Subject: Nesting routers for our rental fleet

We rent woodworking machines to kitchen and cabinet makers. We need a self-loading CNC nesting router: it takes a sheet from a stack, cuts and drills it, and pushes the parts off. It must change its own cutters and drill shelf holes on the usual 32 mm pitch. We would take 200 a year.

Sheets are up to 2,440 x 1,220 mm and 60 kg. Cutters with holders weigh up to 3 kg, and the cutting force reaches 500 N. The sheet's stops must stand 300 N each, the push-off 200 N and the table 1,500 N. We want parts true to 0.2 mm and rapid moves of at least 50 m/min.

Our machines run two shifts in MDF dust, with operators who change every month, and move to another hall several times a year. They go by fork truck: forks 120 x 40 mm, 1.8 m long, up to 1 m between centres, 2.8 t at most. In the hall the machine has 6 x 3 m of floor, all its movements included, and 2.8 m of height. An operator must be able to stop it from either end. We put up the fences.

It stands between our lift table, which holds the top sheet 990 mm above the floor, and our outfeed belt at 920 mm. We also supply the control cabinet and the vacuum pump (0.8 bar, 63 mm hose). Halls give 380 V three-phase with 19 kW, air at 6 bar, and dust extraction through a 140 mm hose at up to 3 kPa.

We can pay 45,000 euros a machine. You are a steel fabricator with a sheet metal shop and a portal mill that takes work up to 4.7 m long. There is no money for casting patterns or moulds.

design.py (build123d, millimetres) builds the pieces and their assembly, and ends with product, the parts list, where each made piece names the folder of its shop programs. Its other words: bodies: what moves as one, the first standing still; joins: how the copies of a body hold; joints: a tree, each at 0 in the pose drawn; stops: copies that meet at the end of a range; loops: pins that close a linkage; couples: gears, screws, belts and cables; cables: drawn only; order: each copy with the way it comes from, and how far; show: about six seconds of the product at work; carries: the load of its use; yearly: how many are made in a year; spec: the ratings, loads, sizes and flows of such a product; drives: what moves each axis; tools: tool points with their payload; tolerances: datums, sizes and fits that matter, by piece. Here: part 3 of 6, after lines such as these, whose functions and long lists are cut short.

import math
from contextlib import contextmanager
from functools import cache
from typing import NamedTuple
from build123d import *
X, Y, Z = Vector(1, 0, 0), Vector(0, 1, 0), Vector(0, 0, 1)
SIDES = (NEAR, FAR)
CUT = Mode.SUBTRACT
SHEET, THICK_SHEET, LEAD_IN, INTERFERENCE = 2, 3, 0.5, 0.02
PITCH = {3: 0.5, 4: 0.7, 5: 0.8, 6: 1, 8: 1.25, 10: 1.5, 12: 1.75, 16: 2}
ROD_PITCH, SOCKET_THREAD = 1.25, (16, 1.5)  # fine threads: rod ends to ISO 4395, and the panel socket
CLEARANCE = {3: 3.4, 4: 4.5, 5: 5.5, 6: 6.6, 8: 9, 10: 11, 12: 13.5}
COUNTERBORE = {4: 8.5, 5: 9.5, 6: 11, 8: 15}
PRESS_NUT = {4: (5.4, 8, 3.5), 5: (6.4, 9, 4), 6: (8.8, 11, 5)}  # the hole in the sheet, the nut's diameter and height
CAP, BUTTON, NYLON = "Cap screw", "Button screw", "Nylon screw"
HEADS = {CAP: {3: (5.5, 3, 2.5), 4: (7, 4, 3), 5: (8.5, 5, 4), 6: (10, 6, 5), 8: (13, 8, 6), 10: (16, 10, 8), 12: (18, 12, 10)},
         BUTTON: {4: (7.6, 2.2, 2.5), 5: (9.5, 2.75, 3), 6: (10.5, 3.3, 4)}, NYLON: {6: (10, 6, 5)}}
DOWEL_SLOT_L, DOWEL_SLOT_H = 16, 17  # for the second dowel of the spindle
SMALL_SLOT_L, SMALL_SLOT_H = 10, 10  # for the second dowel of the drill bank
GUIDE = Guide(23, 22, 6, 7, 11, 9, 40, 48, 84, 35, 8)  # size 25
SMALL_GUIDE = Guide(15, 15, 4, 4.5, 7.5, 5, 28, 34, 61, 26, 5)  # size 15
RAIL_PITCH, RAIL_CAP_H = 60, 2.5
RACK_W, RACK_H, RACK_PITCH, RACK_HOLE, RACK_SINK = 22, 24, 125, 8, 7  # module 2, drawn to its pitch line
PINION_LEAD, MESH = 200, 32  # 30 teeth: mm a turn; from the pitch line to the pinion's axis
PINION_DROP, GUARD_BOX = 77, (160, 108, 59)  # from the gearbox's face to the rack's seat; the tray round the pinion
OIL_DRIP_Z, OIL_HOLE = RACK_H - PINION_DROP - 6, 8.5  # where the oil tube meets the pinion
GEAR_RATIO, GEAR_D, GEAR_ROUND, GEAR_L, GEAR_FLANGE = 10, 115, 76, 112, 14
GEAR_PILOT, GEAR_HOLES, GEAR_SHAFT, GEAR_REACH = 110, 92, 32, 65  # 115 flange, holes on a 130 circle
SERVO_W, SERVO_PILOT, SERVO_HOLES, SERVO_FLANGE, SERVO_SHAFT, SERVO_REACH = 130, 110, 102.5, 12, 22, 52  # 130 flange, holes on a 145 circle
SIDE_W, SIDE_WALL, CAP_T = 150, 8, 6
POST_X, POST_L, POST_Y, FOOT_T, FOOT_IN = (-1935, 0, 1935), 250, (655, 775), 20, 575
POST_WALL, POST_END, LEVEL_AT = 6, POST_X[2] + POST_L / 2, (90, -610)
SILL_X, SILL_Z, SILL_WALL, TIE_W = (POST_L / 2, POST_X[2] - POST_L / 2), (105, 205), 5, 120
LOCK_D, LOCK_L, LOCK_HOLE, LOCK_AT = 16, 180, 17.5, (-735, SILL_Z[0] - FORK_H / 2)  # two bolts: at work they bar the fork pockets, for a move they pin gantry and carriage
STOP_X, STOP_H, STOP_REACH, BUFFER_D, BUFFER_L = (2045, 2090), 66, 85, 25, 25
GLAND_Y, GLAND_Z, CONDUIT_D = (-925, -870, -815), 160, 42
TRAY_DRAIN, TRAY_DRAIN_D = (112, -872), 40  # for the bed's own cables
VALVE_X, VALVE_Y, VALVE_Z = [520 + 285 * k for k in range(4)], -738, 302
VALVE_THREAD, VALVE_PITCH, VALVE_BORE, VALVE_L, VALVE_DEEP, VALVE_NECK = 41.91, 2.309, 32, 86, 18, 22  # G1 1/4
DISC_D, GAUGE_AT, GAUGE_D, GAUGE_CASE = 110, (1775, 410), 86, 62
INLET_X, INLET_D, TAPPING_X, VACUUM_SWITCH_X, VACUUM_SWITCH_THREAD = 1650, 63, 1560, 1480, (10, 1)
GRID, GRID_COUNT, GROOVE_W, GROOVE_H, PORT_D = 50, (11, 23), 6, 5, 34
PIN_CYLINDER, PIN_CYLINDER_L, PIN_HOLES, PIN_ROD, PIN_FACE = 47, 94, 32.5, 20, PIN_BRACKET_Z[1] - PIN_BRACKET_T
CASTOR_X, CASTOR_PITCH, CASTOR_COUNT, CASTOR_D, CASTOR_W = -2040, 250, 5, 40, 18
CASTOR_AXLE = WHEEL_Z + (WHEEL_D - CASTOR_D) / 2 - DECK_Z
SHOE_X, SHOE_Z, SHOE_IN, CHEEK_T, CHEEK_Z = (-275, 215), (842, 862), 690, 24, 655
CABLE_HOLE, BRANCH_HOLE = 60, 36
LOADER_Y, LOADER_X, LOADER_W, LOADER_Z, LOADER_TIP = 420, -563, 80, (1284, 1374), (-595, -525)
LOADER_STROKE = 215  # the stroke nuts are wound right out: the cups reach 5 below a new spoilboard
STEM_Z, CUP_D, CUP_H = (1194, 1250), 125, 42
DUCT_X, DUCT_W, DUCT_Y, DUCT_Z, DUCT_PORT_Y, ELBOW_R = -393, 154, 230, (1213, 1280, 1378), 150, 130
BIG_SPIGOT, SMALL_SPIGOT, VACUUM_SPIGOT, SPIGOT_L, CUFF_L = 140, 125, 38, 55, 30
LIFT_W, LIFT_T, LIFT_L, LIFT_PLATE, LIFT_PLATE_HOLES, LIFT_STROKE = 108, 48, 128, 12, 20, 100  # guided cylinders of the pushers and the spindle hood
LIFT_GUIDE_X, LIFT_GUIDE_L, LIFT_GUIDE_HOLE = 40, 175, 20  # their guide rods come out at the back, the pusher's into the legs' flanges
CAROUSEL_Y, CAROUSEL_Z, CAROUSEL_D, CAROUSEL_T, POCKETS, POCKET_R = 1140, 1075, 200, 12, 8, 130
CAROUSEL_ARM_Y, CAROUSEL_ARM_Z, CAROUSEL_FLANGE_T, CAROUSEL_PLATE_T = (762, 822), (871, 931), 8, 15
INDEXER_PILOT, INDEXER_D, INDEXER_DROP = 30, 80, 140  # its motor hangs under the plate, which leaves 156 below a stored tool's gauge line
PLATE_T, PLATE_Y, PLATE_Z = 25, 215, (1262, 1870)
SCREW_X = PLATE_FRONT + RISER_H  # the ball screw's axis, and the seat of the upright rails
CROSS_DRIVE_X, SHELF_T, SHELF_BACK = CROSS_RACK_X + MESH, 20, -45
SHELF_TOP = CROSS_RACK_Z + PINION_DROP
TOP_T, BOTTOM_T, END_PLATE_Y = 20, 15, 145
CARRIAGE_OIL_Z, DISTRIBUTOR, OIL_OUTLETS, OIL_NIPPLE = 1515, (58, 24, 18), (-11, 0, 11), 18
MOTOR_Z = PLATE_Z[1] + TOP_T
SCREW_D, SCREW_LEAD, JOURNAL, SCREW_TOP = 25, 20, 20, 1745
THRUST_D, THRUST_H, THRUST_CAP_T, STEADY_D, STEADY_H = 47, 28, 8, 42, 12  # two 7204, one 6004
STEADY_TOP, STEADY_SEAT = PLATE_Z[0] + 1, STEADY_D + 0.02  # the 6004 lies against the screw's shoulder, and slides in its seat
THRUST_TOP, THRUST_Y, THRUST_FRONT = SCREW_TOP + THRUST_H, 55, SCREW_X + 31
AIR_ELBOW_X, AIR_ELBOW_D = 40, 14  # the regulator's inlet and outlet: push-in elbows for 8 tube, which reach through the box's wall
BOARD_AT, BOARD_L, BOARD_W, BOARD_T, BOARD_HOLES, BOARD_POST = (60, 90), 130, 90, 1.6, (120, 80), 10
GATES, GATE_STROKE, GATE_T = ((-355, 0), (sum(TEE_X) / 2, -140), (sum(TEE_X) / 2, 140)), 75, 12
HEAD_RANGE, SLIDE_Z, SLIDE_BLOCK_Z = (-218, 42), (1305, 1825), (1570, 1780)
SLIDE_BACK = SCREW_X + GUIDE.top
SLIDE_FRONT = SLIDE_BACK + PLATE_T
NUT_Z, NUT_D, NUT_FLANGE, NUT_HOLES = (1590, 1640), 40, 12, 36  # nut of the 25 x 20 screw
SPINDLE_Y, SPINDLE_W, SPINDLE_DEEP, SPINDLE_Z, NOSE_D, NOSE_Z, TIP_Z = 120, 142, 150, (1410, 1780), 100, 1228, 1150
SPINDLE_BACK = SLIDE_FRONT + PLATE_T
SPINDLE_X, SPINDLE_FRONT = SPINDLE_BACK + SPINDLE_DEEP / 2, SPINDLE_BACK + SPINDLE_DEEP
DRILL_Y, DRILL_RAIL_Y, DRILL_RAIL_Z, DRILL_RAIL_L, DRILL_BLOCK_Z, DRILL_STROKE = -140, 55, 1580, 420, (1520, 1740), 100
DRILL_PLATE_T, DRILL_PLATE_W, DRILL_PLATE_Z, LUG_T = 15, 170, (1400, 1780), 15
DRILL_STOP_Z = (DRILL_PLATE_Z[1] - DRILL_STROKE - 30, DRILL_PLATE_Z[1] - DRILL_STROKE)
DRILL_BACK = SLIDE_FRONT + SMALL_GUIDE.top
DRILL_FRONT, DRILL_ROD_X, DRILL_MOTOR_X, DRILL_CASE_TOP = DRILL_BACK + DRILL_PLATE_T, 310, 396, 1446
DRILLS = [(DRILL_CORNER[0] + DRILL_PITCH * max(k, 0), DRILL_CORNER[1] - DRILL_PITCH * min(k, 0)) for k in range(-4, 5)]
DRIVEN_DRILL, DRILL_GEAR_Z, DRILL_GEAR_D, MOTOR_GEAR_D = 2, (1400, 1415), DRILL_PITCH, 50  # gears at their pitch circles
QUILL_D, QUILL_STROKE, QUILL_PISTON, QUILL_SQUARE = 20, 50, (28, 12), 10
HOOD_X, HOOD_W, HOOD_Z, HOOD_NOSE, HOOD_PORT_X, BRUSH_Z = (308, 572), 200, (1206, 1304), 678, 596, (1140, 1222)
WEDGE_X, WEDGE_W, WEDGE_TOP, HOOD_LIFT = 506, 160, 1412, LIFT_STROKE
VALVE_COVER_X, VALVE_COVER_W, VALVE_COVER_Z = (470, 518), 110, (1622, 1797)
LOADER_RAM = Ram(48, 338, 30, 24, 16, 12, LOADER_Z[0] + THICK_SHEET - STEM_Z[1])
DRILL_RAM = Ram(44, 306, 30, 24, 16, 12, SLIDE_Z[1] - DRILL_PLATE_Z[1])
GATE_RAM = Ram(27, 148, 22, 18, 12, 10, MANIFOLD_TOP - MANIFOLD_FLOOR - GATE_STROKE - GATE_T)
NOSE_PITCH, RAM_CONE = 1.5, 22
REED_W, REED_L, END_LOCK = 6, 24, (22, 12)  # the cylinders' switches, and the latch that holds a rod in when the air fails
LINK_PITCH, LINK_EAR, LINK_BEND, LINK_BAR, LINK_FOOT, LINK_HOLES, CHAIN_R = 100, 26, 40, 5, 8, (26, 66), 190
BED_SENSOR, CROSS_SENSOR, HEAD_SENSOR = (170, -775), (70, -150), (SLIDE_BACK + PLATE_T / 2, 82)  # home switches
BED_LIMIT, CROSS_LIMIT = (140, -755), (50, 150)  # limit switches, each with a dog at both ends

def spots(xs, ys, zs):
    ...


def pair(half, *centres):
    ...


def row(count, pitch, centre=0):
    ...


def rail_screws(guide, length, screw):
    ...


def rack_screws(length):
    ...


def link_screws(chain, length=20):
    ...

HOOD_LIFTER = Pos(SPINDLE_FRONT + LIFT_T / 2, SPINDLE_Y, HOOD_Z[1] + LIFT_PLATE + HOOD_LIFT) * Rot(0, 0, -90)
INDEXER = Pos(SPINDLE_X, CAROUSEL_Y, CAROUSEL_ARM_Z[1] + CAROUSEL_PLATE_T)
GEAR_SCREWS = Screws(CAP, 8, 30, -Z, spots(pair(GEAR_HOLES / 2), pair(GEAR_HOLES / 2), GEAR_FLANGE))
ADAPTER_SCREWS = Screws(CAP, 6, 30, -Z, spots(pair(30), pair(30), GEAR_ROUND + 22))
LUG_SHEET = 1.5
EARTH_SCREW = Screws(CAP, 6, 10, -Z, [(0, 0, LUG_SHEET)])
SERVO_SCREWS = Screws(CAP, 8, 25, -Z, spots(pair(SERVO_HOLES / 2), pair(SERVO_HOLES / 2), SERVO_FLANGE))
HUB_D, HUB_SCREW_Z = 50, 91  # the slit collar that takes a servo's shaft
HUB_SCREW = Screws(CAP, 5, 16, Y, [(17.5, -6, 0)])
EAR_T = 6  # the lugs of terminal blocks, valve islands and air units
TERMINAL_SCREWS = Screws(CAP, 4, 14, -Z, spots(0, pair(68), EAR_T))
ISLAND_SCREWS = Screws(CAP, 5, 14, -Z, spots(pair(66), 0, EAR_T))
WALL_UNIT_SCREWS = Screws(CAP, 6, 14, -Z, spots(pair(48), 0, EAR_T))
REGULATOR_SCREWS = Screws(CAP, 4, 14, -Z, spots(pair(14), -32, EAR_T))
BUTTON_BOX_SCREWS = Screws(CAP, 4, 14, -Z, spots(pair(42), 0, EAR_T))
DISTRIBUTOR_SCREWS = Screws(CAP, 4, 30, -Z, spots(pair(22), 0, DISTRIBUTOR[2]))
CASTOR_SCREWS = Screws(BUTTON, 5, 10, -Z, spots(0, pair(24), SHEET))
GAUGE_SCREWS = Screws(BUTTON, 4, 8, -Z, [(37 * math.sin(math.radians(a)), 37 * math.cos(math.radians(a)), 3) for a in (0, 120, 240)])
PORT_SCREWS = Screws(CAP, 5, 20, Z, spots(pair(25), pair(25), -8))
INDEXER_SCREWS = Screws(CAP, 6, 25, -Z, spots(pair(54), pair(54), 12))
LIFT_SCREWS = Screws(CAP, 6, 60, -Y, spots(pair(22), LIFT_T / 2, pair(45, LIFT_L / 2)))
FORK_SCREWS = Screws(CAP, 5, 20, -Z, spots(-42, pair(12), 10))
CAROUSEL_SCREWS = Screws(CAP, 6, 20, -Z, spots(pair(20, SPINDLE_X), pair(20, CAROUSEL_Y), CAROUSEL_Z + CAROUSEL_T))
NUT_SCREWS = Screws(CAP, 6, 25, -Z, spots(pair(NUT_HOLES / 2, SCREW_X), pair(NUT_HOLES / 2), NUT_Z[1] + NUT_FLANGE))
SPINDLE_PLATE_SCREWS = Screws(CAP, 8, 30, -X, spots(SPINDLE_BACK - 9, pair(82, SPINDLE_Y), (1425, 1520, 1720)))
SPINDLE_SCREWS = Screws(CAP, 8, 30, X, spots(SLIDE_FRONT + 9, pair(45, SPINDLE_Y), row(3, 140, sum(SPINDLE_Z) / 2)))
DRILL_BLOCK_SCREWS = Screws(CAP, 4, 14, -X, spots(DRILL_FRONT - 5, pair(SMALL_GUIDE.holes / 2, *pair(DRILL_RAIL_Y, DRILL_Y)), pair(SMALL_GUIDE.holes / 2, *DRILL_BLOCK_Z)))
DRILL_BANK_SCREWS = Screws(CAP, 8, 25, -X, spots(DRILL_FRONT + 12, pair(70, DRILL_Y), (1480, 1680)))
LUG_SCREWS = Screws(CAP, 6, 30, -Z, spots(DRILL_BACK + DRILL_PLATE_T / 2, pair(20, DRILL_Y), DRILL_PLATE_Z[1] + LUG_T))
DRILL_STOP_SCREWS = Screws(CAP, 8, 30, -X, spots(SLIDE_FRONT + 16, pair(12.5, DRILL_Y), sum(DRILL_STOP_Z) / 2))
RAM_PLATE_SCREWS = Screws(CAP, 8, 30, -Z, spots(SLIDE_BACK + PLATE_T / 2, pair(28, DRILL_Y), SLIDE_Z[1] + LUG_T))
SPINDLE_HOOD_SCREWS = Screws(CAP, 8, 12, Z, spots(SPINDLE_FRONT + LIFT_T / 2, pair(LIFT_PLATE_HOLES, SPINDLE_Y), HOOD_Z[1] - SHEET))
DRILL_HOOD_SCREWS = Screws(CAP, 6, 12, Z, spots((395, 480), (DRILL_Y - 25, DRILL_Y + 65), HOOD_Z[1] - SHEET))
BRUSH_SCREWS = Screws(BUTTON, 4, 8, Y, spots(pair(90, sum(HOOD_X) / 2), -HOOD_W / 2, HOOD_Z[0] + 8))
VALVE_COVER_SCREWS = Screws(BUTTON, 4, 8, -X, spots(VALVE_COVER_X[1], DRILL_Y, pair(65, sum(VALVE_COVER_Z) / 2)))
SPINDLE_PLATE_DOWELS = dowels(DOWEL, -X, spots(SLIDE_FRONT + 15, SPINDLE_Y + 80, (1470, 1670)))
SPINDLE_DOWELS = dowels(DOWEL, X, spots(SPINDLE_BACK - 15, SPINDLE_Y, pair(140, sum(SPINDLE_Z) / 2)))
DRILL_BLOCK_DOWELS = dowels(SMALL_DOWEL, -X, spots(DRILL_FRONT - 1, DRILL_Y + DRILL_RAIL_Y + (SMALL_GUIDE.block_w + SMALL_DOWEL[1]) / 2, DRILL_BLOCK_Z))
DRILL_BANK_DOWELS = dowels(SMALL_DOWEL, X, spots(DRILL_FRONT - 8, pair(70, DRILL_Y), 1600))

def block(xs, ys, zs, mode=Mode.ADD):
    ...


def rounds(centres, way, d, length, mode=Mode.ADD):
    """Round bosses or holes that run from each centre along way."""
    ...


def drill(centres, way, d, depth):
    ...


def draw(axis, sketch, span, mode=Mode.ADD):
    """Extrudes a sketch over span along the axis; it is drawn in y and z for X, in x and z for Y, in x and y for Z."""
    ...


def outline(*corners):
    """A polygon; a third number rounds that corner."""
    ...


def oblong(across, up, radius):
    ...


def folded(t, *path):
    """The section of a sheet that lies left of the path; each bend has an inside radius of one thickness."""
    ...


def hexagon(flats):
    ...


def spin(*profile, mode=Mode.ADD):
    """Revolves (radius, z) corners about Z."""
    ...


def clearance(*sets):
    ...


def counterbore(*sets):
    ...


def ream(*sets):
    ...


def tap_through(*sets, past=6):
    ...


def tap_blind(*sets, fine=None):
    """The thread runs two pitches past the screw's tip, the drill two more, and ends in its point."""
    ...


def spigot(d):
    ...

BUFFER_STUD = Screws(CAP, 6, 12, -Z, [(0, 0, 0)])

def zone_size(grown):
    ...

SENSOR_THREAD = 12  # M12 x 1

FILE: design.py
def make_spindle_plate():
    """A hole places the spindle's lower dowel; a slot keeps the upper one plumb over it, whatever their distance"""
    lower, upper = SPINDLE_DOWELS.spots
    with BuildPart() as plate:
        block((SLIDE_FRONT, SPINDLE_BACK), pair(95, SPINDLE_Y), SPINDLE_Z)
        counterbore(SPINDLE_PLATE_SCREWS, SPINDLE_SCREWS)
        ream(SPINDLE_PLATE_DOWELS, SPINDLE_DOWELS._replace(spots=[lower]))
        with BuildSketch(Plane.YZ.offset(SPINDLE_BACK)):
            with Locations(upper[1:]):
                SlotOverall(DOWEL_SLOT_L, SPINDLE_DOWELS.d, rotation=90)
        extrude(amount=-DOWEL_SLOT_H, mode=CUT)
    return plate.part


def make_drill_plate():
    """A hole places the drill bank's near dowel; a slot keeps the far one level with it"""
    near, far = DRILL_BANK_DOWELS.spots
    with BuildPart() as plate:
        block((DRILL_BACK, DRILL_FRONT), pair(DRILL_PLATE_W / 2, DRILL_Y), DRILL_PLATE_Z)
        counterbore(DRILL_BLOCK_SCREWS)
        ream(DRILL_BLOCK_DOWELS, DRILL_BANK_DOWELS._replace(spots=[near]))
        with BuildSketch(Plane.YZ.offset(DRILL_FRONT)):
            with Locations(far[1:]):
                SlotOverall(SMALL_SLOT_L, DRILL_BANK_DOWELS.d)
        extrude(amount=-SMALL_SLOT_H, mode=CUT)
        tap_through(DRILL_BANK_SCREWS)
        tap_blind(LUG_SCREWS)
    return plate.part


def make_drill_lug():
    with BuildPart() as lug:
        block((SLIDE_FRONT + 5, DRILL_FRONT), pair(30, DRILL_Y), (DRILL_PLATE_Z[1], DRILL_PLATE_Z[1] + LUG_T))
        drill([(DRILL_ROD_X, DRILL_Y, DRILL_PLATE_Z[1])], Z, DRILL_RAM.thread, LUG_T)  # M12 x 1.25
        clearance(LUG_SCREWS)
    return lug.part


def make_drill_stop():
    """The lug comes down on it, which sets the drills' depth whatever the air does"""
    with BuildPart() as stop:
        block((SLIDE_FRONT, SLIDE_FRONT + 25), pair(25, DRILL_Y), DRILL_STOP_Z)
        counterbore(DRILL_STOP_SCREWS)
    return stop.part


def make_ram_plate():
    with BuildPart() as plate:
        draw(Z, oblong((SLIDE_BACK, DRILL_ROD_X + 28), pair(38, DRILL_Y), 5), (SLIDE_Z[1], SLIDE_Z[1] + LUG_T))
        drill([(DRILL_ROD_X, DRILL_Y, SLIDE_Z[1])], Z, DRILL_RAM.nose, LUG_T)  # M30 x 1.5
        clearance(RAM_PLATE_SCREWS)
    return plate.part

def make_valve_cover():
    (back, front), half = VALVE_COVER_X, VALVE_COVER_W / 2
    with BuildPart() as cover:
        draw(Z, folded(SHEET, (back, DRILL_Y - half), (front, DRILL_Y - half), (front, DRILL_Y + half), (back, DRILL_Y + half)), VALVE_COVER_Z)
        clearance(VALVE_COVER_SCREWS)
    return cover.part


HOOD_HALF = HOOD_W / 2
DRILL_HOOD = [(HOOD_X[1], HOOD_Z[0]), (HOOD_X[1], HOOD_Z[1]), (HOOD_X[0], HOOD_Z[1]), (HOOD_X[0], HOOD_Z[0])]
SPINDLE_HOOD = [DRILL_HOOD[0], (HOOD_X[1], HOOD_Z[0] + 18), (HOOD_NOSE, HOOD_Z[1] - 16), (HOOD_NOSE, HOOD_Z[1]), *DRILL_HOOD[2:]]
WEDGE = [(HOOD_X[1] - 4, HOOD_Z[1]), (HOOD_NOSE, WEDGE_TOP - 16), (HOOD_NOSE, WEDGE_TOP), (WEDGE_X, WEDGE_TOP), (WEDGE_X, HOOD_Z[1])]


def hood_cheek(corners):
    with BuildPart() as cheek:
        draw(Y, outline(*corners), pair(SHEET / 2))
        if corners is not WEDGE:
            clearance(BRUSH_SCREWS.moved(Pos(0, HOOD_HALF - SHEET / 2, 0)))
    return cheek.part


def make_hood_spigot():
    return spigot(BIG_SPIGOT)


def make_drill_hood_band():
    with BuildPart() as band:
        draw(Y, folded(SHEET, *DRILL_HOOD), pair(HOOD_HALF - SHEET, DRILL_Y))
        drill([(x, y, HOOD_Z[1]) for x, y in DRILLS], -Z, 24, SHEET)
        draw(Z, oblong((WEDGE_X + 4, HOOD_X[1] - 10), pair(WEDGE_W / 2 - 4, DRILL_Y), 5), (HOOD_Z[1] - SHEET, HOOD_Z[1]), CUT)
        clearance(DRILL_HOOD_SCREWS)
    return band.part


def make_drill_hood_cheek():
    return hood_cheek(DRILL_HOOD)


def make_wedge_back():
    with BuildPart() as back:
        block((WEDGE_X, WEDGE_X + SHEET), pair(WEDGE_W / 2 - SHEET, DRILL_Y), (HOOD_Z[1], WEDGE_TOP - SHEET))
    return back.part


def make_wedge_band():
    with BuildPart() as band:
        draw(Y, folded(SHEET, *WEDGE[:-1]), pair(WEDGE_W / 2 - SHEET, DRILL_Y))
        drill([(HOOD_PORT_X, DRILL_Y, WEDGE_TOP)], -Z, BIG_SPIGOT - 2 * SHEET, SHEET)
    return band.part


def make_wedge_cheek():
    return hood_cheek(WEDGE)


def make_spindle_hood_chin():
    with BuildPart() as chin:
        draw(Y, folded(SHEET, *SPINDLE_HOOD[:3]), pair(HOOD_HALF - SHEET, SPINDLE_Y))
    return chin.part


def make_spindle_hood_band():
    with BuildPart() as band:
        draw(Y, folded(SHEET, (HOOD_NOSE, SPINDLE_HOOD[2][1] + 1.7), *SPINDLE_HOOD[3:]), pair(HOOD_HALF - SHEET, SPINDLE_Y))
        drill([(SPINDLE_X, SPINDLE_Y, HOOD_Z[1])], -Z, NOSE_D + 4, SHEET)
        drill([(HOOD_PORT_X, SPINDLE_Y, HOOD_Z[1])], -Z, BIG_SPIGOT - 2 * SHEET, SHEET)
        clearance(SPINDLE_HOOD_SCREWS)
    return band.part


def make_spindle_hood_cheek():
    return hood_cheek(SPINDLE_HOOD)


# ---------------------------------------------------------------- Bought parts: threads

def threads(d, starts, way, length, male=False, pitch=None):
    return [{"male": male, "d": d, "pitch": pitch or PITCH[d], "from": list(start), "to": list(Vector(start) + way * length)} for start in starts]


def taking(screws, grip, deep):
    """The tapped holes that a set of screws meets after passing through grip."""
    return threads(screws.d, [Vector(spot) + screws.way * grip for spot in screws.spots], screws.way, deep)


def stud(d, start, end, pitch=None):
    return threads(d, [(0, 0, start)], Z, end - start, True, pitch)


def nut_thread(d, start, end, pitch=None):
    return threads(d, [(0, 0, start)], Z, end - start, False, pitch)


def ram_threads(ram):
    return stud(ram.nose, 0, -ram.nose_l, NOSE_PITCH)


def block_threads(guide):
    return threads(guide.screw, spots(pair(guide.holes / 2), pair(guide.holes / 2), guide.top), -Z, guide.deep)


LOADER_FLOOR, STROKE_NUT_L = LOADER_Z[0] + THICK_SHEET, 70
LOADER_ROD_TOP = LOADER_RAM.length + LOADER_STROKE + STROKE_NUT_L
INDEXER_H, SENSOR_L, SENSOR_DROP = CAROUSEL_Z - INDEXER.position.Z, 90, 82
TERMINAL_H, TAIL_Z, TAIL_L, NUT_SHANK = 74, 34, 70, 1.8
BALL_D, STEM_END, LEVER_SEAT = 45, 56, 46
PIN_SHOULDER, LOCK_NUT_H, DRIVE_END_D, COUPLING_Z = 10, 8, 17, (1803, 1866)
GEARBOX_CLAMP, COUPLING_CLAMPS = HUB_SCREW.moved(Pos(0, 0, HUB_SCREW_Z)), HUB_SCREW.moved(Pos(0, 0, COUPLING_Z[0] + 11), Pos(0, 0, COUPLING_Z[1] - 11))
THREADS = {
    "Foot plate": threads(16, [(*LEVEL_AT, 0)], Z, FOOT_T),
    "Shoe": threads(SENSOR_THREAD, [(*BED_SENSOR, SHOE_Z[0]), (*BED_LIMIT, SHOE_Z[0])], Z, SHELF_T, pitch=1),
    "Shelf": threads(SENSOR_THREAD, [(*CROSS_SENSOR, SHELF_TOP), (*CROSS_LIMIT, SHELF_TOP)], -Z, SHELF_T, pitch=1),
    "Top plate": threads(SENSOR_THREAD, [(*HEAD_SENSOR, MOTOR_Z)], -Z, TOP_T, pitch=1),
    "Gearbox hub": taking(GEARBOX_CLAMP, 6.75, 18),
    "Coupling": taking(COUPLING_CLAMPS, 6.75, 18),
    "Block": block_threads(GUIDE),
    "Small block": block_threads(SMALL_GUIDE),
    "Gearbox": taking(ADAPTER_SCREWS, 22, 11),
    "Motor adapter": taking(SERVO_SCREWS.moved(Pos(0, 0, GEAR_L)), SERVO_FLANGE, 16),
    "Ball screw": stud(JOURNAL, THRUST_TOP + LOCK_NUT_H + 3, THRUST_TOP, 1),
    "Bearing nut": nut_thread(JOURNAL, 0, LOCK_NUT_H, 1),
    "Spindle": taking(SPINDLE_SCREWS, 16, 18) + taking(LIFT_SCREWS.moved(HOOD_LIFTER), LIFT_T, 15),
    "Drill bank": taking(DRILL_HOOD_SCREWS, SHEET, 14) + taking(VALVE_COVER_SCREWS, SHEET, 10),
    "Brush": [thread for side in SIDES for thread in taking(BRUSH_SCREWS.on(side), SHEET, 8)],
    "Indexer table": threads(6, [(x - SPINDLE_X, y - CAROUSEL_Y, INDEXER_H) for x, y, _ in CAROUSEL_SCREWS.spots], -Z, 12),
    "Lift plate": threads(8, spots(pair(LIFT_PLATE_HOLES), 0, -LIFT_PLATE), Z, LIFT_PLATE),
    "Stop cylinder": threads(6, spots(pair(PIN_HOLES / 2), pair(PIN_HOLES / 2), 0), -Z, 16),
    "Stop rod": nut_thread(8, PIN_SHOULDER, PIN_SHOULDER - 14),
    "Loader cylinder": ram_threads(LOADER_RAM),
    "Loader rod": stud(LOADER_RAM.thread, -LOADER_RAM.reach - 20, -LOADER_RAM.reach, ROD_PITCH) + stud(LOADER_RAM.rod, LOADER_ROD_TOP, LOADER_ROD_TOP - STROKE_NUT_L, NOSE_PITCH),
    "Stroke nut": nut_thread(LOADER_RAM.rod, 0, STROKE_NUT_L, NOSE_PITCH),
    "Loader nut": nut_thread(LOADER_RAM.nose, 0, 10, NOSE_PITCH),
    "Suction cup": nut_thread(LOADER_RAM.thread, 0, -16),
    "Drill cylinder": ram_threads(DRILL_RAM),
    "Drill rod": stud(DRILL_RAM.thread, -DRILL_RAM.reach - LUG_T, -DRILL_RAM.reach, ROD_PITCH),
    "Gate cylinder": ram_threads(GATE_RAM),
    "Gate rod": stud(GATE_RAM.thread, -GATE_RAM.reach - GATE_T, -GATE_RAM.reach, ROD_PITCH),
    "Gate nut": nut_thread(GATE_RAM.nose, 0, 8, NOSE_PITCH),
    "Zone valve": [thread for way in (-1, 1) for thread in nut_thread(VALVE_THREAD, way * VALVE_L / 2, way * (VALVE_L / 2 - VALVE_DEEP), VALVE_PITCH)],
    "Valve ball": threads(6, [(0, 0.5 - STEM_END, 0)], -Y, 9.5, True),
    "Weld nipple": stud(VALVE_THREAD, VALVE_DEEP - 1 - VALVE_L / 2, -VALVE_L / 2 - 4, VALVE_PITCH),
    "Hose tail": stud(VALVE_THREAD, 1 - VALVE_DEEP, 0, VALVE_PITCH),
    "Gauge fitting": stud(6, 0, -5),
    "Buffer": stud(6, 0, -BUFFER_STUD.length),
    "Lashing eye": stud(12, 0, -20.5),
    "Lock bolt": stud(LOCK_D, -LOCK_L, 44 - LOCK_L),
    "Home switch": stud(SENSOR_THREAD, 0, SENSOR_L, 1),
    "Limit switch": stud(SENSOR_THREAD, 0, SENSOR_L, 1),
    "Conduit gland": stud(40, 0, -12, NOSE_PITCH),
    "Gland nut": nut_thread(40, 0, 6, NOSE_PITCH),
    "Setter socket": stud(SOCKET_THREAD[0], 0, -10, SOCKET_THREAD[1]),
    "Vacuum switch": stud(VACUUM_SWITCH_THREAD[0], 0, -8, VACUUM_SWITCH_THREAD[1]),
    **{f"Press nut M{d}": nut_thread(d, -NUT_SHANK, high) for d, (_, _, high) in PRESS_NUT.items()},
    "Board post": stud(3, 0, -5) + nut_thread(3, BOARD_POST, BOARD_POST - 8),
}


def add_threads(piece):
    for thread in THREADS[piece]:
        run = Vector(thread["to"]) - Vector(thread["from"])
        rounds([thread["from"]], run.normalized(), thread["d"], run.length, Mode.ADD if thread["male"] else CUT)


def barrel(d, span, mode=Mode.ADD):
    rounds([(0, 0, min(span))], Z, d, max(span) - min(span), mode)


def ring(bore, d, span):
    with BuildPart() as part:
        barrel(d, span)
        barrel(bore, span, CUT)
    return part.part


def chamfered_square(width, corner):
    half = width / 2
    right = [(half - corner, -half), (half, corner - half), (half, half - corner), (half - corner, half)]
    return outline(*right, *[(-x, y) for x, y in right[::-1]])


# ---------------------------------------------------------------- Bought parts: fasteners

def make_screw(kind, d, length):
    across, high, key = HEADS[kind][d]
    r = across / 2
    head = [(r, 0), (r, 0.9 * high), (r - 0.1 * high, high)] if kind == CAP else [(r, 0), (r, 0.15 * high), (0.9 * r, 0.4 * high), (0.4 * r, high)]
    with BuildPart() as screw:
        spin((0, -length), (d / 2, -length), (d / 2, 0), *head, (0, high))
        draw(Z, hexagon(key), (0.45 * high, high), CUT)
    return screw.part


def make_nut(d, flats, high):
    with BuildPart() as nut:
        draw(Z, hexagon(flats), (0, high))
        barrel(d, (0, high), CUT)
    return nut.part


def make_press_nut(d):
    """Its knurled shank is pressed into the sheet, from the side away from the screw."""
    hole, across, high = PRESS_NUT[d]
    with BuildPart() as nut:
        spin((d / 2, -NUT_SHANK), (hole / 2 + INTERFERENCE, -NUT_SHANK), (hole / 2 + INTERFERENCE, 0), (across / 2, 0), (across / 2, high), (d / 2, high))
    return nut.part


def make_lock_nut():
    with BuildPart() as nut:
        draw(Z, hexagon(10), (0, 5.2))
        spin((0, 5.2), (4.7, 5.2), (4, 7), (0, 7))
        barrel(6, (0, 7), CUT)
    return nut.part


def make_lock_bolt():
    with BuildPart() as bolt:
        draw(Z, hexagon(24), (0, 10))
        barrel(LOCK_D, (-LOCK_L, 0))
    return bolt.part


def make_levelling_bolt():
    with BuildPart() as bolt:
        draw(Z, hexagon(24), (0, 10))
        barrel(16, (-50, 0))
    return bolt.part


def make_dowel(d, length):
    r, lead = d / 2, d / 10
    with BuildPart() as dowel:
        spin((0, 0), (r - lead, 0), (r, lead), (r, length - lead), (r - lead, length), (0, length))
    return dowel.part


def make_lashing_eye():
    with BuildPart() as eye:
        spin((0, 0), (15, 0), (15, 5), (8, 10), (0, 10))
        with Locations((0, 0, 26)):
            Torus(21, 6, rotation=(0, 90, 0))
        add_threads("Lashing eye")
    return eye.part


def make_buffer():
    with BuildPart() as buffer:
        barrel(BUFFER_D, (0, BUFFER_L))
        add_threads("Buffer")
    return buffer.part


def make_board_post():
    with BuildPart() as post:
        draw(Z, hexagon(5.5), (0, BOARD_POST))
        add_threads("Board post")
    return post.part


# ---------------------------------------------------------------- Bought parts: guides and drives

def rail_section(guide, play=0):
    half, waist, h = guide.width / 2 + play, 0.36 * guide.width + play, guide.height
    right = [(half, 0), (half, 0.25 * h + play), (waist, 0.4 * h + play), (waist, 0.6 * h - play), (half, 0.72 * h - play), (half, h + play)]
    return outline(*right, *[(-y, z) for y, z in right[::-1]])


def make_rail(guide, length):
    holes = rail_screws(guide, length, 0).spots
    with BuildPart() as rail:
        draw(X, rail_section(guide), pair(length / 2))
        drill(holes, -Z, guide.hole, guide.height)
        drill(holes, Z, guide.head, guide.sink)
    return rail.part


def make_block(guide, name):
    """A steel body between two end caps with wipers; the small ones, which get no oil line, have grease nipples."""
    with BuildPart() as runner:
        block(pair(0.35 * guide.block_l), pair(guide.block_w / 2), (guide.height / 4, guide.top))
        block(pair(guide.block_l / 2), pair(guide.block_w / 2 - 1), (guide.height / 4, guide.top - 1))
        draw(X, rail_section(guide, 0.05), pair(guide.block_l / 2), CUT)
        if guide is SMALL_GUIDE:
            rounds([(-guide.block_l / 2 - 6, 0, guide.top - 6)], X, 5, guide.block_l + 12)
        add_threads(name)
    return runner.part


def make_rail_cap():
    with BuildPart() as cap:
        barrel(GUIDE.head + 3 * INTERFERENCE, (-RAIL_CAP_H, 0))
    return cap.part


def make_rack(length):
    with BuildPart() as rack:
        block(pair(length / 2), (0, RACK_W), (0, RACK_H))
        counterbore(rack_screws(length))
    return rack.part


PINION_Z, PINION_HUB = (1 - PINION_DROP, 1 - PINION_DROP + RACK_H), -16


def add_key(low, mode=Mode.ADD):
    block((0, GEAR_SHAFT / 2 + 3), pair(5), (low, PINION_HUB), mode)


def make_pinion():
    """30 helical teeth of module 2, drawn to the pitch circle; its hub is shrunk on, with a 10 x 8 key."""
    with BuildPart() as pinion:
        barrel(PINION_LEAD / math.pi, PINION_Z)
        barrel(50, (PINION_Z[1], PINION_HUB))
        barrel(GEAR_SHAFT - 2 * INTERFERENCE, (PINION_Z[0], PINION_HUB), CUT)
        add_key(PINION_Z[0], CUT)
    return pinion.part


GEAR_STAGE, ADAPTER_PILOT = 50, 62  # the output shaft ends at the stage, and the input hub begins


def slit(screws):
    for _, _, z in screws.spots:
        block((0, HUB_D), pair(0.75), pair(11, z), CUT)
    drill(screws.spots, Y, CLEARANCE[screws.d], 6)
    drill(screws.spots, -Y, COUNTERBORE[screws.d], HUB_D)


def make_gearbox():
    with BuildPart() as case:
        barrel(GEAR_PILOT, (-12, 0))
        draw(Z, chamfered_square(GEAR_D, 5), (0, GEAR_FLANGE))
        barrel(GEAR_D, (0, GEAR_ROUND))
        barrel(ADAPTER_PILOT, (GEAR_ROUND, GEAR_ROUND + 3))
        barrel(GEAR_SHAFT + 0.1, (-12, GEAR_STAGE), CUT)
        barrel(HUB_D + 0.1, (GEAR_STAGE - 0.1, GEAR_L), CUT)
        clearance(GEAR_SCREWS._replace(length=GEAR_FLANGE))
        add_threads("Gearbox")
    return case.part


def make_motor_adapter():
    with BuildPart() as adapter:
        draw(Z, chamfered_square(SERVO_W, 6), (GEAR_ROUND, GEAR_L))
        barrel(ADAPTER_PILOT + 0.05, (GEAR_ROUND, GEAR_L), CUT)
        barrel(SERVO_PILOT, (GEAR_L - 6, GEAR_L), CUT)
        drill(GEARBOX_CLAMP.spots, -Y, 10, SERVO_W)  # the key reaches the clamp screw through it
        counterbore(ADAPTER_SCREWS)
        add_threads("Motor adapter")
    return adapter.part


def make_gearbox_shaft():
    with BuildPart() as shaft:
        barrel(GEAR_SHAFT, (-GEAR_REACH, GEAR_STAGE - 0.2))
        add_key(3 - GEAR_REACH)
    return shaft.part


def make_gearbox_hub():
    with BuildPart() as hub:
        barrel(HUB_D, (GEAR_STAGE, GEAR_L - 10))
        barrel(SERVO_SHAFT, (GEAR_L - SERVO_REACH - 1, GEAR_L), CUT)
        slit(GEARBOX_CLAMP)
        add_threads("Gearbox hub")
    return hub.part


def servo_sockets(length):
    """Where the power and the encoder plug go in."""
    return [(0, -SERVO_W / 2 - 22, length - 58), (0, -SERVO_W / 2 - 10, length - 15)]


def make_servo(length):
    with BuildPart() as case:
        barrel(SERVO_PILOT, (-5, 0))
        draw(Z, chamfered_square(SERVO_W, 6), (0, SERVO_FLANGE))
        draw(Z, chamfered_square(SERVO_W, 39), (SERVO_FLANGE, length - 30))
        spin((0, length - 30), (52, length - 30), (52, length, 6), (0, length))
        for socket, d in zip(servo_sockets(length), (30, 22)):
            rounds([socket], Y, d, 35)
        barrel(SERVO_SHAFT + 0.1, (-5, 101), CUT)
        clearance(SERVO_SCREWS._replace(length=SERVO_FLANGE))
    return case.part


def make_servo_rotor():
    with BuildPart() as rotor:
        barrel(SERVO_SHAFT, (-SERVO_REACH, 100))
    return rotor.part


def make_ball_screw():
    with BuildPart() as screw:
        barrel(JOURNAL + INTERFERENCE / 2, (PLATE_Z[0] - STEADY_H - 1, THRUST_TOP))
        barrel(SCREW_D, (STEADY_TOP, SCREW_TOP))
        barrel(DRIVE_END_D, (THRUST_TOP, COUPLING_Z[0] + 27))
        add_threads("Ball screw")
    return screw.part


def make_ball_nut():
    top = NUT_Z[1] + NUT_FLANGE
    with BuildPart() as nut:
        barrel(NUT_D, (top - 85, top))
        barrel(62, (NUT_Z[1], top))
        barrel(SCREW_D + 0.05, (top - 85, top), CUT)
        clearance(NUT_SCREWS.moved(Pos(-SCREW_X, 0, 0)))
    return nut.part


def make_coupling():
    (low, top), r = COUPLING_Z, HUB_D / 2
    with BuildPart() as coupling:
        spin((0, low), (r, low), (r, low + 22), (r - 4, low + 22), (r - 4, top - 22), (r, top - 22), (r, top), (0, top))
        barrel(DRIVE_END_D, COUPLING_Z, CUT)
        barrel(SERVO_SHAFT, (MOTOR_Z - SERVO_REACH - 1, top), CUT)
        slit(COUPLING_CLAMPS)
        add_threads("Coupling")
    return coupling.part


def make_castor():
    """A fixed castor, which takes the sheet's edge as it comes off the stack."""
    inside = CASTOR_W / 2 + 0.5
    with BuildPart() as fork:
        draw(Z, oblong(pair(22), pair(32), 4), (0, SHEET))
        for side in SIDES:
            draw(Y, outline((-22, SHEET), (22, SHEET), (9, CASTOR_AXLE + 9, 8), (-9, CASTOR_AXLE + 9, 8)), (side * inside, side * (inside + SHEET)))
        rounds([(0, -inside - 4, CASTOR_AXLE)], Y, 8, 2 * inside + 8)
        clearance(CASTOR_SCREWS)
    return fork.part


def make_castor_wheel():
    with BuildPart() as wheel:
        spin((4.1, -CASTOR_W / 2), (CASTOR_D / 2, -CASTOR_W / 2, 3), (CASTOR_D / 2, CASTOR_W / 2, 3), (4.1, CASTOR_W / 2))
    return wheel.part


LINK_FLOOR = (LINK_HOLES[0] - 7, LINK_HOLES[1] + 6)


def make_chain_link(chain):
    """Outer plates with eyes, inner plates with pins; the plates' edges stop the bend."""
    h, w, gap = chain.height / 2, chain.width / 2, 1.3
    lean = math.radians(LINK_BEND - 2)
    heel = (-LINK_EAR * math.cos(lean), LINK_EAR * math.sin(lean))
    crown = -LINK_EAR + (h - LINK_EAR * math.tan(lean / 2)) * math.tan(lean)
    with BuildPart() as link:
        with BuildSketch(Plane.XZ.offset(w)):
            with BuildLine():
                Polyline((-LINK_EAR, 0), (-LINK_EAR, 4 - h), (4 - LINK_EAR, -h), (LINK_PITCH - LINK_EAR - gap, -h), (LINK_PITCH - LINK_EAR - gap, h), (crown, h), heel)
                RadiusArc(heel, (-LINK_EAR, 0), -LINK_EAR)
            make_face()
            Circle(8.1, mode=CUT)
        extrude(amount=-4)
        rounds([(LINK_PITCH, 4.2 - w, 0)], Y, 2 * LINK_EAR, 4)
        block((0.4 * LINK_PITCH, LINK_PITCH), (4.2 - w, 8.2 - w), pair(LINK_EAR))
        block(pair(10, LINK_PITCH / 2), (2 - w, 8 - w), pair(h))
        rounds([(LINK_PITCH, -w, 0)], Y, 16, 5)
        mirror(about=Plane.XZ)
        block(LINK_FLOOR, pair(w), (-h, LINK_BAR - h))
        block((LINK_HOLES[0] + 6, LINK_HOLES[1] - 6), pair(w), (h - LINK_BAR, h))
        clearance(link_screws(chain))
    return link.part


def make_chain_foot(chain):
    with BuildPart() as foot:
        block(LINK_FLOOR, pair(chain.width / 2), (-chain.height / 2 - LINK_FOOT, -chain.height / 2))
        clearance(link_screws(chain))
    return foot.part


# ---------------------------------------------------------------- Bought parts: spindle, drills and tool changer

SPINDLE_AXIS, DRILL_MOTOR = Pos(SPINDLE_X, SPINDLE_Y, 0), Pos(DRILL_MOTOR_X, DRILL_Y, 0)
SPINDLE_TOP, SPINDLE_SOCKET, ROTOR_D, GAUGE_LINE, DRILL_TIP = 1850, 1875, 50, NOSE_Z - 2, 1190
TAPER = [(15.875, GAUGE_LINE), (8.875, GAUGE_LINE + 48), (0, GAUGE_LINE + 48)]  # ISO 30, 7 : 24
MOTOR_BOX, MOTOR_BOX_OUT = ((374, 432), (1700, 1749)), 72  # the drill motor's terminal box
BANK_PLUGS = ((343, 1416), (343, 1337), (368, 1391), (393, 1377), (393, 1317))  # sunk screw heads in the bank's side


def make_spindle():
    centre = (SPINDLE_X, SPINDLE_Y)
    with BuildPart() as case:
        draw(Z, oblong((SPINDLE_BACK, SPINDLE_FRONT), pair(SPINDLE_W / 2, SPINDLE_Y), 12), SPINDLE_Z)
        for x in row(6, 18, SPINDLE_X):
            for y in pair(SPINDLE_W / 2, SPINDLE_Y):
                block(pair(4, x), pair(5, y), (SPINDLE_Z[0] + 30, SPINDLE_Z[1] - 30), CUT)
        rounds([(*centre, NOSE_Z)], Z, NOSE_D, SPINDLE_Z[0] - NOSE_Z)
        rounds([(*centre, SPINDLE_Z[1])], Z, 120, SPINDLE_TOP - SPINDLE_Z[1])
        rounds([(*centre, SPINDLE_TOP)], Z, 34, SPINDLE_SOCKET - SPINDLE_TOP)
        drill([(*centre, NOSE_Z)], Z, ROTOR_D + 0.1, SPINDLE_Z[1] - 80 - NOSE_Z)
        drill(SPINDLE_DOWELS.spots, X, SPINDLE_DOWELS.d, SPINDLE_DOWELS.length + 1)
        add_threads("Spindle")
    return case.part


def make_spindle_rotor():
    with BuildPart() as rotor:
        spin(*TAPER[::-1], (ROTOR_D / 2, GAUGE_LINE), (ROTOR_D / 2, SPINDLE_Z[1] - 81), (0, SPINDLE_Z[1] - 81))
    return rotor.part


def make_tool_holder():
    """ISO 30 with an ER32 nut; the carousel's forks take its groove."""
    steps = (25, 2), (25, 5), (21.8, 5), (21.8, 15), (25, 15), (25, 18), (19, 18), (19, 23), (25, 23), (25, 41), (20, 44), (6, 44), (6, 14), (0, 14)
    with BuildPart() as holder:
        spin(*TAPER[::-1], (TAPER[0][0], GAUGE_LINE - 2), *[(r, GAUGE_LINE - drop) for r, drop in steps])
    return holder.part


def make_cutter():
    with BuildPart() as cutter:
        barrel(12, (TIP_Z, GAUGE_LINE - 16))
        for x in pair(6):
            drill([(x, 0, TIP_Z)], Z, 7, 28)
    return cutter.part


def make_drill_bank():
    gears, (motor_x, motor_y, _), motor_top = DRILL_GEAR_Z, DRILL_MOTOR.position, 1750
    with BuildPart() as case:
        block((DRILL_FRONT, WEDGE_X - 2), pair(DRILL_PLATE_W / 2, DRILL_Y), (HOOD_Z[1], DRILL_CASE_TOP))
        block((DRILL_FRONT, DRILL_FRONT + 12), pair(DRILL_PLATE_W / 2, DRILL_Y), (DRILL_CASE_TOP, 1700))
        draw(Z, DRILL_MOTOR * chamfered_square(100, 14), (DRILL_CASE_TOP, motor_top))
        for x in row(5, 14, motor_x):
            block(pair(3, x), pair(4, motor_y - 50), (DRILL_CASE_TOP + 20, motor_top - 60), CUT)
        draw(Y, oblong(*MOTOR_BOX, 8), (motor_y - 40, motor_y - MOTOR_BOX_OUT))
        for x, z in BANK_PLUGS:
            drill([(x, motor_y - DRILL_PLATE_W / 2, z)], Y, 11, 1)
            draw(Y, Pos(x, z) * hexagon(5), pair(4, motor_y - DRILL_PLATE_W / 2), CUT)
        block((motor_x + 45, VALVE_COVER_X[1] - SHEET), pair(36, DRILL_Y), (VALVE_COVER_Z[0] + 8, motor_top))  # the drills' nine valves
        block((motor_x + 70, VALVE_COVER_X[1] - SHEET), pair(36, DRILL_Y), (motor_top, VALVE_COVER_Z[1] - 8))
        drill([(x, y, gears[0] - 0.5) for x, y in DRILLS], Z, DRILL_GEAR_D + 1, gears[1] - gears[0] + 1)
        drill([(x, y, HOOD_Z[1]) for x, y in DRILLS], Z, QUILL_D + 0.1, gears[0] - HOOD_Z[1])
        drill([(x, y, gears[0]) for x, y in DRILLS], -Z, QUILL_PISTON[0] + 0.1, QUILL_PISTON[1] + QUILL_STROKE)
        drill([(motor_x, motor_y, gears[0] - 0.5)], Z, MOTOR_GEAR_D + 1, gears[1] - gears[0] + 1)
        drill([(motor_x, motor_y, gears[1])], Z, 20.1, 290)
        clearance(DRILL_BANK_SCREWS)
        ream(DRILL_BANK_DOWELS)
        add_threads("Drill bank")
    return case.part


def make_drill_cowl():
    with BuildPart() as cowl:
        draw(Z, oblong(pair(56), pair(56), 20), (1750, 1798))
        fillet(cowl.faces().sort_by(Axis.Z)[-1].edges(), 10)
    return cowl.part


def make_drill_rotor():
    with BuildPart() as rotor:
        barrel(MOTOR_GEAR_D - 0.2, DRILL_GEAR_Z)
        barrel(20, (DRILL_GEAR_Z[1], 1700))
    return rotor.part


def make_drill_gear():
    """Its square shaft turns the quill wherever that stands."""
    with BuildPart() as gear:
        barrel(DRILL_GEAR_D - 0.4, DRILL_GEAR_Z)
        block(pair(QUILL_SQUARE / 2), pair(QUILL_SQUARE / 2), (DRILL_GEAR_Z[0] - QUILL_STROKE - 25, DRILL_GEAR_Z[0]))
    return gear.part


def make_drill():
    """Piston, quill and a drill of 8 with a 10 shank; each has its own valve, so that only the chosen ones drill."""
    r, top = QUILL_D / 2, DRILL_GEAR_Z[0]
    with BuildPart() as quill:
        spin((0, DRILL_TIP), (4, DRILL_TIP + 3), (4, DRILL_TIP + 45), (5, DRILL_TIP + 47), (5, DRILL_TIP + 60), (r, DRILL_TIP + 60), (r, top), (0, top))
        barrel(QUILL_PISTON[0], (top - QUILL_PISTON[1], top))
        block(pair(QUILL_SQUARE / 2 + 0.03), pair(QUILL_SQUARE / 2 + 0.03), (top - QUILL_STROKE - 27, top), CUT)
    return quill.part


def make_brush():
    along, across = (HOOD_X[0] + SHEET, HOOD_X[1] - SHEET), pair(HOOD_HALF - SHEET)
    with BuildPart() as brush:
        draw(Z, oblong(along, across, 12), BRUSH_Z)
        draw(Z, oblong((along[0] + 8, along[1] - 8), pair(across[1] - 8), 4), BRUSH_Z, CUT)
        add_threads("Brush")
    return brush.part


def make_indexer():
    with BuildPart() as case:
        draw(Z, oblong(pair(65), pair(65), 8), (0, 12))
        barrel(INDEXER_D, (-CAROUSEL_PLATE_T, INDEXER_H - 24))
        draw(Z, chamfered_square(60, 6), (-INDEXER_DROP, -CAROUSEL_PLATE_T))  # its motor
        barrel(40.1, (40, INDEXER_H), CUT)
        clearance(INDEXER_SCREWS)
    return case.part


def make_indexer_table():
    with BuildPart() as table:
        barrel(40, (41, INDEXER_H))
        barrel(76, (INDEXER_H - 23.5, INDEXER_H))
        barrel(INDEXER_PILOT, (INDEXER_H, INDEXER_H + 8))
        add_threads("Indexer table")
    return table.part


def make_tool_fork():
    right = [(-52, 20), (-25, 22), (-12, 30), (22, 26), (22, 22), (12, 18)]
    with BuildPart() as fork:
        draw(Z, outline(*[(x, -y) for x, y in right], *right[::-1]), (0, 10))
        barrel(44, (0, 10), CUT)
        clearance(FORK_SCREWS)
    return fork.part


# ---------------------------------------------------------------- Bought parts: air and vacuum

def ram_ports(ram):
    return 14, ram.length - 14 - RAM_CONE * (ram is LOADER_RAM)


RAM_REEDS = {LOADER_RAM: (LOADER_RAM.length - 70,), DRILL_RAM: (DRILL_RAM.length - 50, DRILL_RAM.length - 50 - DRILL_STROKE), GATE_RAM: ()}
LIFT_REEDS, PIN_REED = (22, LIFT_L - 22), 20 - PIN_CYLINDER_L


def make_ram(ram, name):
    """A round cylinder that stands on its nose; two ports on one side, and its reed switches on the next."""
    r, top = ram.d / 2, ram_ports(ram)[1] + 14
    with BuildPart() as case:
        spin((0, 0), (r, 0), (r, 26), (r - 1, 27), (r - 1, top - 27), (r, top - 26), (r, top), (0, top))
        if ram is LOADER_RAM:
            spin((0, top), (r, top), (ram.rod - 2, ram.length), (0, ram.length))
        if ram is DRILL_RAM:
            rounds([(0, 0, top - 14)], -X, END_LOCK[0], r + END_LOCK[1])
        add_threads(name)
        rounds(spots(0, 0, ram_ports(ram)), Y, 12, r + 8)
        for z in RAM_REEDS[ram]:
            block((-r - REED_W, 2 - r), pair(REED_W / 2), pair(REED_L / 2, z))
        barrel(ram.rod + 0.1, (-ram.nose_l, ram.length if ram is LOADER_RAM else ram.length - 10), CUT)
    return case.part


def make_rod(ram, name, top):
    with BuildPart() as rod:
        barrel(ram.rod, (-ram.reach, top))
        add_threads(name)
    return rod.part


EJECTOR_L, EJECTOR_SWITCH = 60, 46


def make_suction_cup():
    """The ejector in its side port turns 6 bar into a vacuum of 0.8 bar: 750 N. A switch on it reports the grip."""
    r = CUP_D / 2
    with BuildPart() as cup:
        spin((0, 0), (16, 0), (16, -14), (r - 16, -18), (r - 12, -28), (r, -CUP_H), (r - 4, -CUP_H), (r - 18, -30), (0, -30))
        rounds([(0, 0, -7)], -X, 10, 30)
        rounds([(-24, 0, -7)], -X, 13, EJECTOR_L - 24)
        block(pair(8, -EJECTOR_SWITCH), pair(5), (-4, 10))
        add_threads("Suction cup")
    return cup.part


def make_lift_cylinder():
    with BuildPart() as case:
        block(pair(LIFT_W / 2), pair(LIFT_T / 2), (0, LIFT_L))
        rounds([(LIFT_W / 2, 10, LIFT_REEDS[1])], X, *END_LOCK)
        for z in LIFT_REEDS:
            block((LIFT_W / 2, LIFT_W / 2 + REED_W), pair(REED_W / 2, -10), pair(REED_L / 2, z))
        drill([(0, 0, 0)], Z, 16.1, LIFT_L - 4)
        drill(spots(pair(LIFT_GUIDE_X), 0, 0), Z, 16.1, LIFT_L)
        clearance(LIFT_SCREWS)
    return case.part


def make_lift_plate():
    with BuildPart() as plate:
        block(pair(LIFT_W / 2), pair(LIFT_T / 2 - 2), (-LIFT_PLATE, 0))
        rounds([(0, 0, 0)], Z, 16, LIFT_L - 6)
        rounds(spots(pair(LIFT_GUIDE_X), 0, 0), Z, 16, LIFT_GUIDE_L)
        add_threads("Lift plate")
    return plate.part


def make_stop_cylinder():
    with BuildPart() as case:
        draw(Z, oblong(pair(PIN_CYLINDER / 2), pair(PIN_CYLINDER / 2), 4), (-PIN_CYLINDER_L, 0))
        block((PIN_CYLINDER / 2, PIN_CYLINDER / 2 + REED_W), pair(REED_W / 2), pair(REED_L / 2, PIN_REED))
        barrel(PIN_ROD + 0.1, (8 - PIN_CYLINDER_L, 0), CUT)
        add_threads("Stop cylinder")
    return case.part


def make_stop_rod():
    with BuildPart() as rod:
        barrel(PIN_ROD, (8.5 - PIN_CYLINDER_L, PIN_SHOULDER))
        add_threads("Stop rod")
    return rod.part


def make_zone_valve():
    with BuildPart() as body:
        draw(Z, hexagon(49), pair(VALVE_L / 2))
        barrel(58, pair(VALVE_L / 2 - VALVE_DEEP))
        rounds([(0, 0, 0)], -Y, VALVE_NECK, LEVER_SEAT - 1)
        Sphere(BALL_D / 2 + 0.02, mode=CUT)
        barrel(VALVE_BORE, pair(VALVE_L / 2), CUT)
        drill([(0, 0, 0)], -Y, 10.04, LEVER_SEAT)
        add_threads("Zone valve")
    return body.part


def make_valve_ball():
    with BuildPart() as ball:
        Sphere(BALL_D / 2)
        rounds([(0, 0, 0)], -Y, 10, LEVER_SEAT)
        block(pair(3.5), (0.5 - STEM_END, -LEVER_SEAT), pair(3.5))
        add_threads("Valve ball")
        barrel(VALVE_BORE, pair(BALL_D / 2), CUT)
    return ball.part


def make_valve_lever():
    with BuildPart() as lever:
        rounds([(0, -LEVER_SEAT, 0)], -Y, 28, STEM_END - LEVER_SEAT)
        draw(Y, oblong(pair(11), (-130, -8), 9), (-STEM_END - 4, -LEVER_SEAT - 4))
        block(pair(3.5), (-STEM_END - 4, -LEVER_SEAT), pair(3.5), CUT)
    return lever.part


def make_weld_nipple():
    return ring(VALVE_BORE, VALVE_THREAD, (SILL_Z[1] - VALVE_Z, VALVE_DEEP - 1 - VALVE_L / 2))


def make_hose_tail():
    with BuildPart() as tail:
        draw(Z, hexagon(46), (0, 10))
        barrel(42, (10, TAIL_Z + 21))
        rounds([(0, 0, TAIL_Z)], Y, VACUUM_SPIGOT, TAIL_L)
        add_threads("Hose tail")
        barrel(VALVE_BORE, (-VALVE_DEEP, TAIL_Z + 17), CUT)
        drill([(0, 0, TAIL_Z)], Y, VALVE_BORE - 1, TAIL_L)
    return tail.part


PORT_L, O_RING_D, O_RING_CORD, O_RING_GROOVE = 53, 40, 3, (4, 2.3)  # squeezed by 23%, in a groove filled to 77%


def make_o_ring():
    with BuildPart() as o_ring:
        with Locations((0, 0, O_RING_CORD / 2 - O_RING_GROOVE[1])):
            Torus((O_RING_D + O_RING_CORD) / 2, O_RING_CORD / 2)
    return o_ring.part


def make_port_flange():
    inner, (wide, deep) = O_RING_D / 2, O_RING_GROOVE
    with BuildPart() as port:
        draw(Z, oblong(pair(33), pair(33), 6), (-8, 0))
        barrel(VACUUM_SPIGOT, (-PORT_L, 0))
        barrel(VALVE_BORE, (-PORT_L, 0), CUT)
        spin((inner, 0), (inner, -deep), (inner + wide, -deep), (inner + wide, 0), mode=CUT)
        clearance(PORT_SCREWS)
    return port.part

def make_gasket():
    """Foam cord 6 x 7, which the spoilboard's screws press down by 29%."""
    with BuildPart() as gasket:
        draw(Z, oblong(*(pair(size / 2) for size in zone_size(GROOVE_W)), GROOVE_W / 2), (-GROOVE_H, 7 - GROOVE_H))
        block(*(pair(size / 2) for size in zone_size(-GROOVE_W)), (-GROOVE_H, 7 - GROOVE_H), CUT)
    return gasket.part


def make_vacuum_gauge():
    with BuildPart() as gauge:
        spin((0, -45), (5, -45), (5, -30), (GAUGE_CASE / 2, -30), (GAUGE_CASE / 2, 0), (GAUGE_D / 2, 0), (GAUGE_D / 2, 3), (32, 3), (32, 10), (29, 10), (29, 7), (0, 7))
        draw(Z, Rot(0, 0, -45) * outline((-8, -2), (24, 0), (-8, 2)), (7, 8))  # its needle
        clearance(GAUGE_SCREWS._replace(length=2))
    return gauge.part


def make_gauge_fitting():
    with BuildPart() as fitting:
        draw(Z, hexagon(12), (0, 16))
        add_threads("Gauge fitting")
    return fitting.part


def make_elbow():
    with BuildPart() as elbow:
        with BuildSketch():
            Circle(SMALL_SPIGOT / 2)
            Circle(SMALL_SPIGOT / 2 - SHEET, mode=CUT)
        revolve(axis=Axis((ELBOW_R, 0, 0), -Y), revolution_arc=90)
        rounds([(ELBOW_R, 0, -ELBOW_R)], X, SMALL_SPIGOT, CUFF_L + 5)
        drill([(ELBOW_R, 0, -ELBOW_R)], X, SMALL_SPIGOT - 2 * SHEET, CUFF_L + 5)
    return elbow.part


def make_hose_cuff(d):
    """The end of a hose under its band clamp."""
    with BuildPart() as cuff:
        barrel(d + 8, (0, CUFF_L))
        barrel(d + 11, (8, 22))
        block((d / 2, d / 2 + 16), pair(12), (8, 22))
        barrel(d, (0, CUFF_L), CUT)
    return cuff.part


def make_valve_island():
    with BuildPart() as island:
        block(pair(73), pair(20), (0, EAR_T))
        block(pair(58), pair(25), (0, 28))
        for x in row(5, 22):
            block(pair(9, x), (-25, 45), (28, 54))
        clearance(ISLAND_SCREWS._replace(length=EAR_T))
    return island.part


def make_regulator():
    axis = 25
    with BuildPart() as regulator:
        block(pair(20), (-40, 20), (0, EAR_T))
        block(pair(20), pair(20), (EAR_T, 44))
        rounds([(0, 20, axis)], Y, 28, 38)
        rounds([(-48, 0, axis)], X, 16, 96)
        rounds(spots(pair(AIR_ELBOW_X), 0, axis), -Z, AIR_ELBOW_D, axis + THICK_SHEET)
        clearance(REGULATOR_SCREWS._replace(length=EAR_T))
    return regulator.part


def make_regulator_gauge():
    with BuildPart() as gauge:
        spin((0, 44), (21, 44), (21, 64), (18, 64), (18, 62), (0, 62))
    return gauge.part


def make_oiler():
    with BuildPart() as pump:
        block(pair(56), pair(10), (0, EAR_T))
        block(pair(38), (-25, 15), (0, 112))
        block(pair(38), (15, 62), (35, 112))
        rounds([(30, -4, 90)], X, 40, 22)  # filler cap
        clearance(WALL_UNIT_SCREWS._replace(length=EAR_T))
    return pump.part


def make_oil_tank():
    with BuildPart() as tank:
        draw(Y, oblong(pair(38), (8, 112), 10), (-200, -25))
        draw(Y, oblong(pair(35), (11, 109), 7), (-197, -25), CUT)
    return tank.part


def make_oil_distributor():
    """A metering valve for each outlet gives every block the same dose."""
    length, width, high = DISTRIBUTOR
    with BuildPart() as bar:
        draw(Z, oblong(pair(length / 2), pair(width / 2), 2), (0, high))
        rounds(spots(OIL_OUTLETS, -OIL_NIPPLE, high / 2), Y, 8, 2 * OIL_NIPPLE)
        clearance(DISTRIBUTOR_SCREWS)
    return bar.part


def make_dump_valve():
    """Vents the whole machine when its coil is off; the pressure switch sits on top."""
    with BuildPart() as valve:
        block(pair(49), pair(12), (0, EAR_T))
        block(pair(32), pair(16), (0, 66))
        rounds(spots(pair(16), 0, 66), Z, 26, 28)
        clearance(BUTTON_BOX_SCREWS._replace(length=EAR_T))
    return valve.part


def make_air_unit():
    """Filter, regulator and lubricator; the inlet is R 1/2."""
    with BuildPart() as unit:
        block(pair(56), pair(10), (0, EAR_T))
        block(pair(40), pair(20), (0, 54))
        rounds(spots(pair(20), -20, 32), -Y, 36, 100)
        rounds([(-20, 20, 32)], Y, 30, 40)
        rounds([(-20, 0, 54)], Z, 40, 18)
        clearance(WALL_UNIT_SCREWS._replace(length=EAR_T))
    return unit.part


# ---------------------------------------------------------------- Bought parts: electrics

def make_terminal_block():
    """For 24 V and signals only; no motor or encoder cable is broken here."""
    with BuildPart() as terminals:
        block(pair(12), pair(75), (0, EAR_T))
        for y in row(24, 5.2):
            block(pair(21), pair(2.4, y), (EAR_T, TERMINAL_H - 18))
            block(pair(12), pair(2.4, y), (TERMINAL_H - 18, TERMINAL_H))
        clearance(TERMINAL_SCREWS._replace(length=EAR_T))
    return terminals.part


INPUTS, INPUT_H = [(x, y) for y in pair(7) for x in row(5, 22)], 26


def make_sensor_box():
    with BuildPart() as box:
        block(pair(73), pair(10), (0, EAR_T))
        block(pair(58), pair(15), (0, INPUT_H - 6))
        rounds([(x, y, 0) for x, y in INPUTS], Z, 9, INPUT_H)
        clearance(ISLAND_SCREWS._replace(length=EAR_T))
    return box.part


def make_vacuum_switch():
    with BuildPart() as switch:
        draw(Z, hexagon(24), (0, 12))
        barrel(22, (12, 50))
        add_threads("Vacuum switch")
    return switch.part


def make_conduit_gland():
    with BuildPart() as gland:
        draw(Z, hexagon(50), (0, 8))
        barrel(49, (8, 42))
        add_threads("Conduit gland")
        barrel(33, (-12, 42), CUT)
        barrel(CONDUIT_D, (12, 42), CUT)
    return gland.part


GROMMETS = {"Grommet": (BRANCH_HOLE, THICK_SHEET), "Inlet grommet": (CABLE_HOLE, THICK_SHEET), "Wall grommet": (BRANCH_HOLE, SIDE_WALL),
            "Tray grommet": (TRAY_DRAIN_D, SHEET), "Oil grommet": (OIL_HOLE, SHEET)}  # hole and wall


def make_grommet(hole, wall):
    r, bore = hole / 2, hole / 2 - 2
    with BuildPart() as grommet:
        spin((bore, -wall - 2), (r + 1, -wall - 2), (r + 1, -wall), (r, -wall), (r, 0), (r + 4, 0), (r + 4, 4), (bore, 4))
    return grommet.part


def make_earth_lug():
    with BuildPart() as lug:
        draw(Z, oblong((-7, 16), pair(6.5), 3), (0, LUG_SHEET))
        rounds([(14, 0, 4.6)], X, 9, 16)
        clearance(EARTH_SCREW)
    return lug.part


def make_cabinet_plug():
    with BuildPart() as plug:
        draw(X, oblong(pair(22), (0, 46), 5), (0, 95))
    return plug.part


def make_proximity_switch():
    with BuildPart() as switch:
        add_threads("Home switch")
    return switch.part
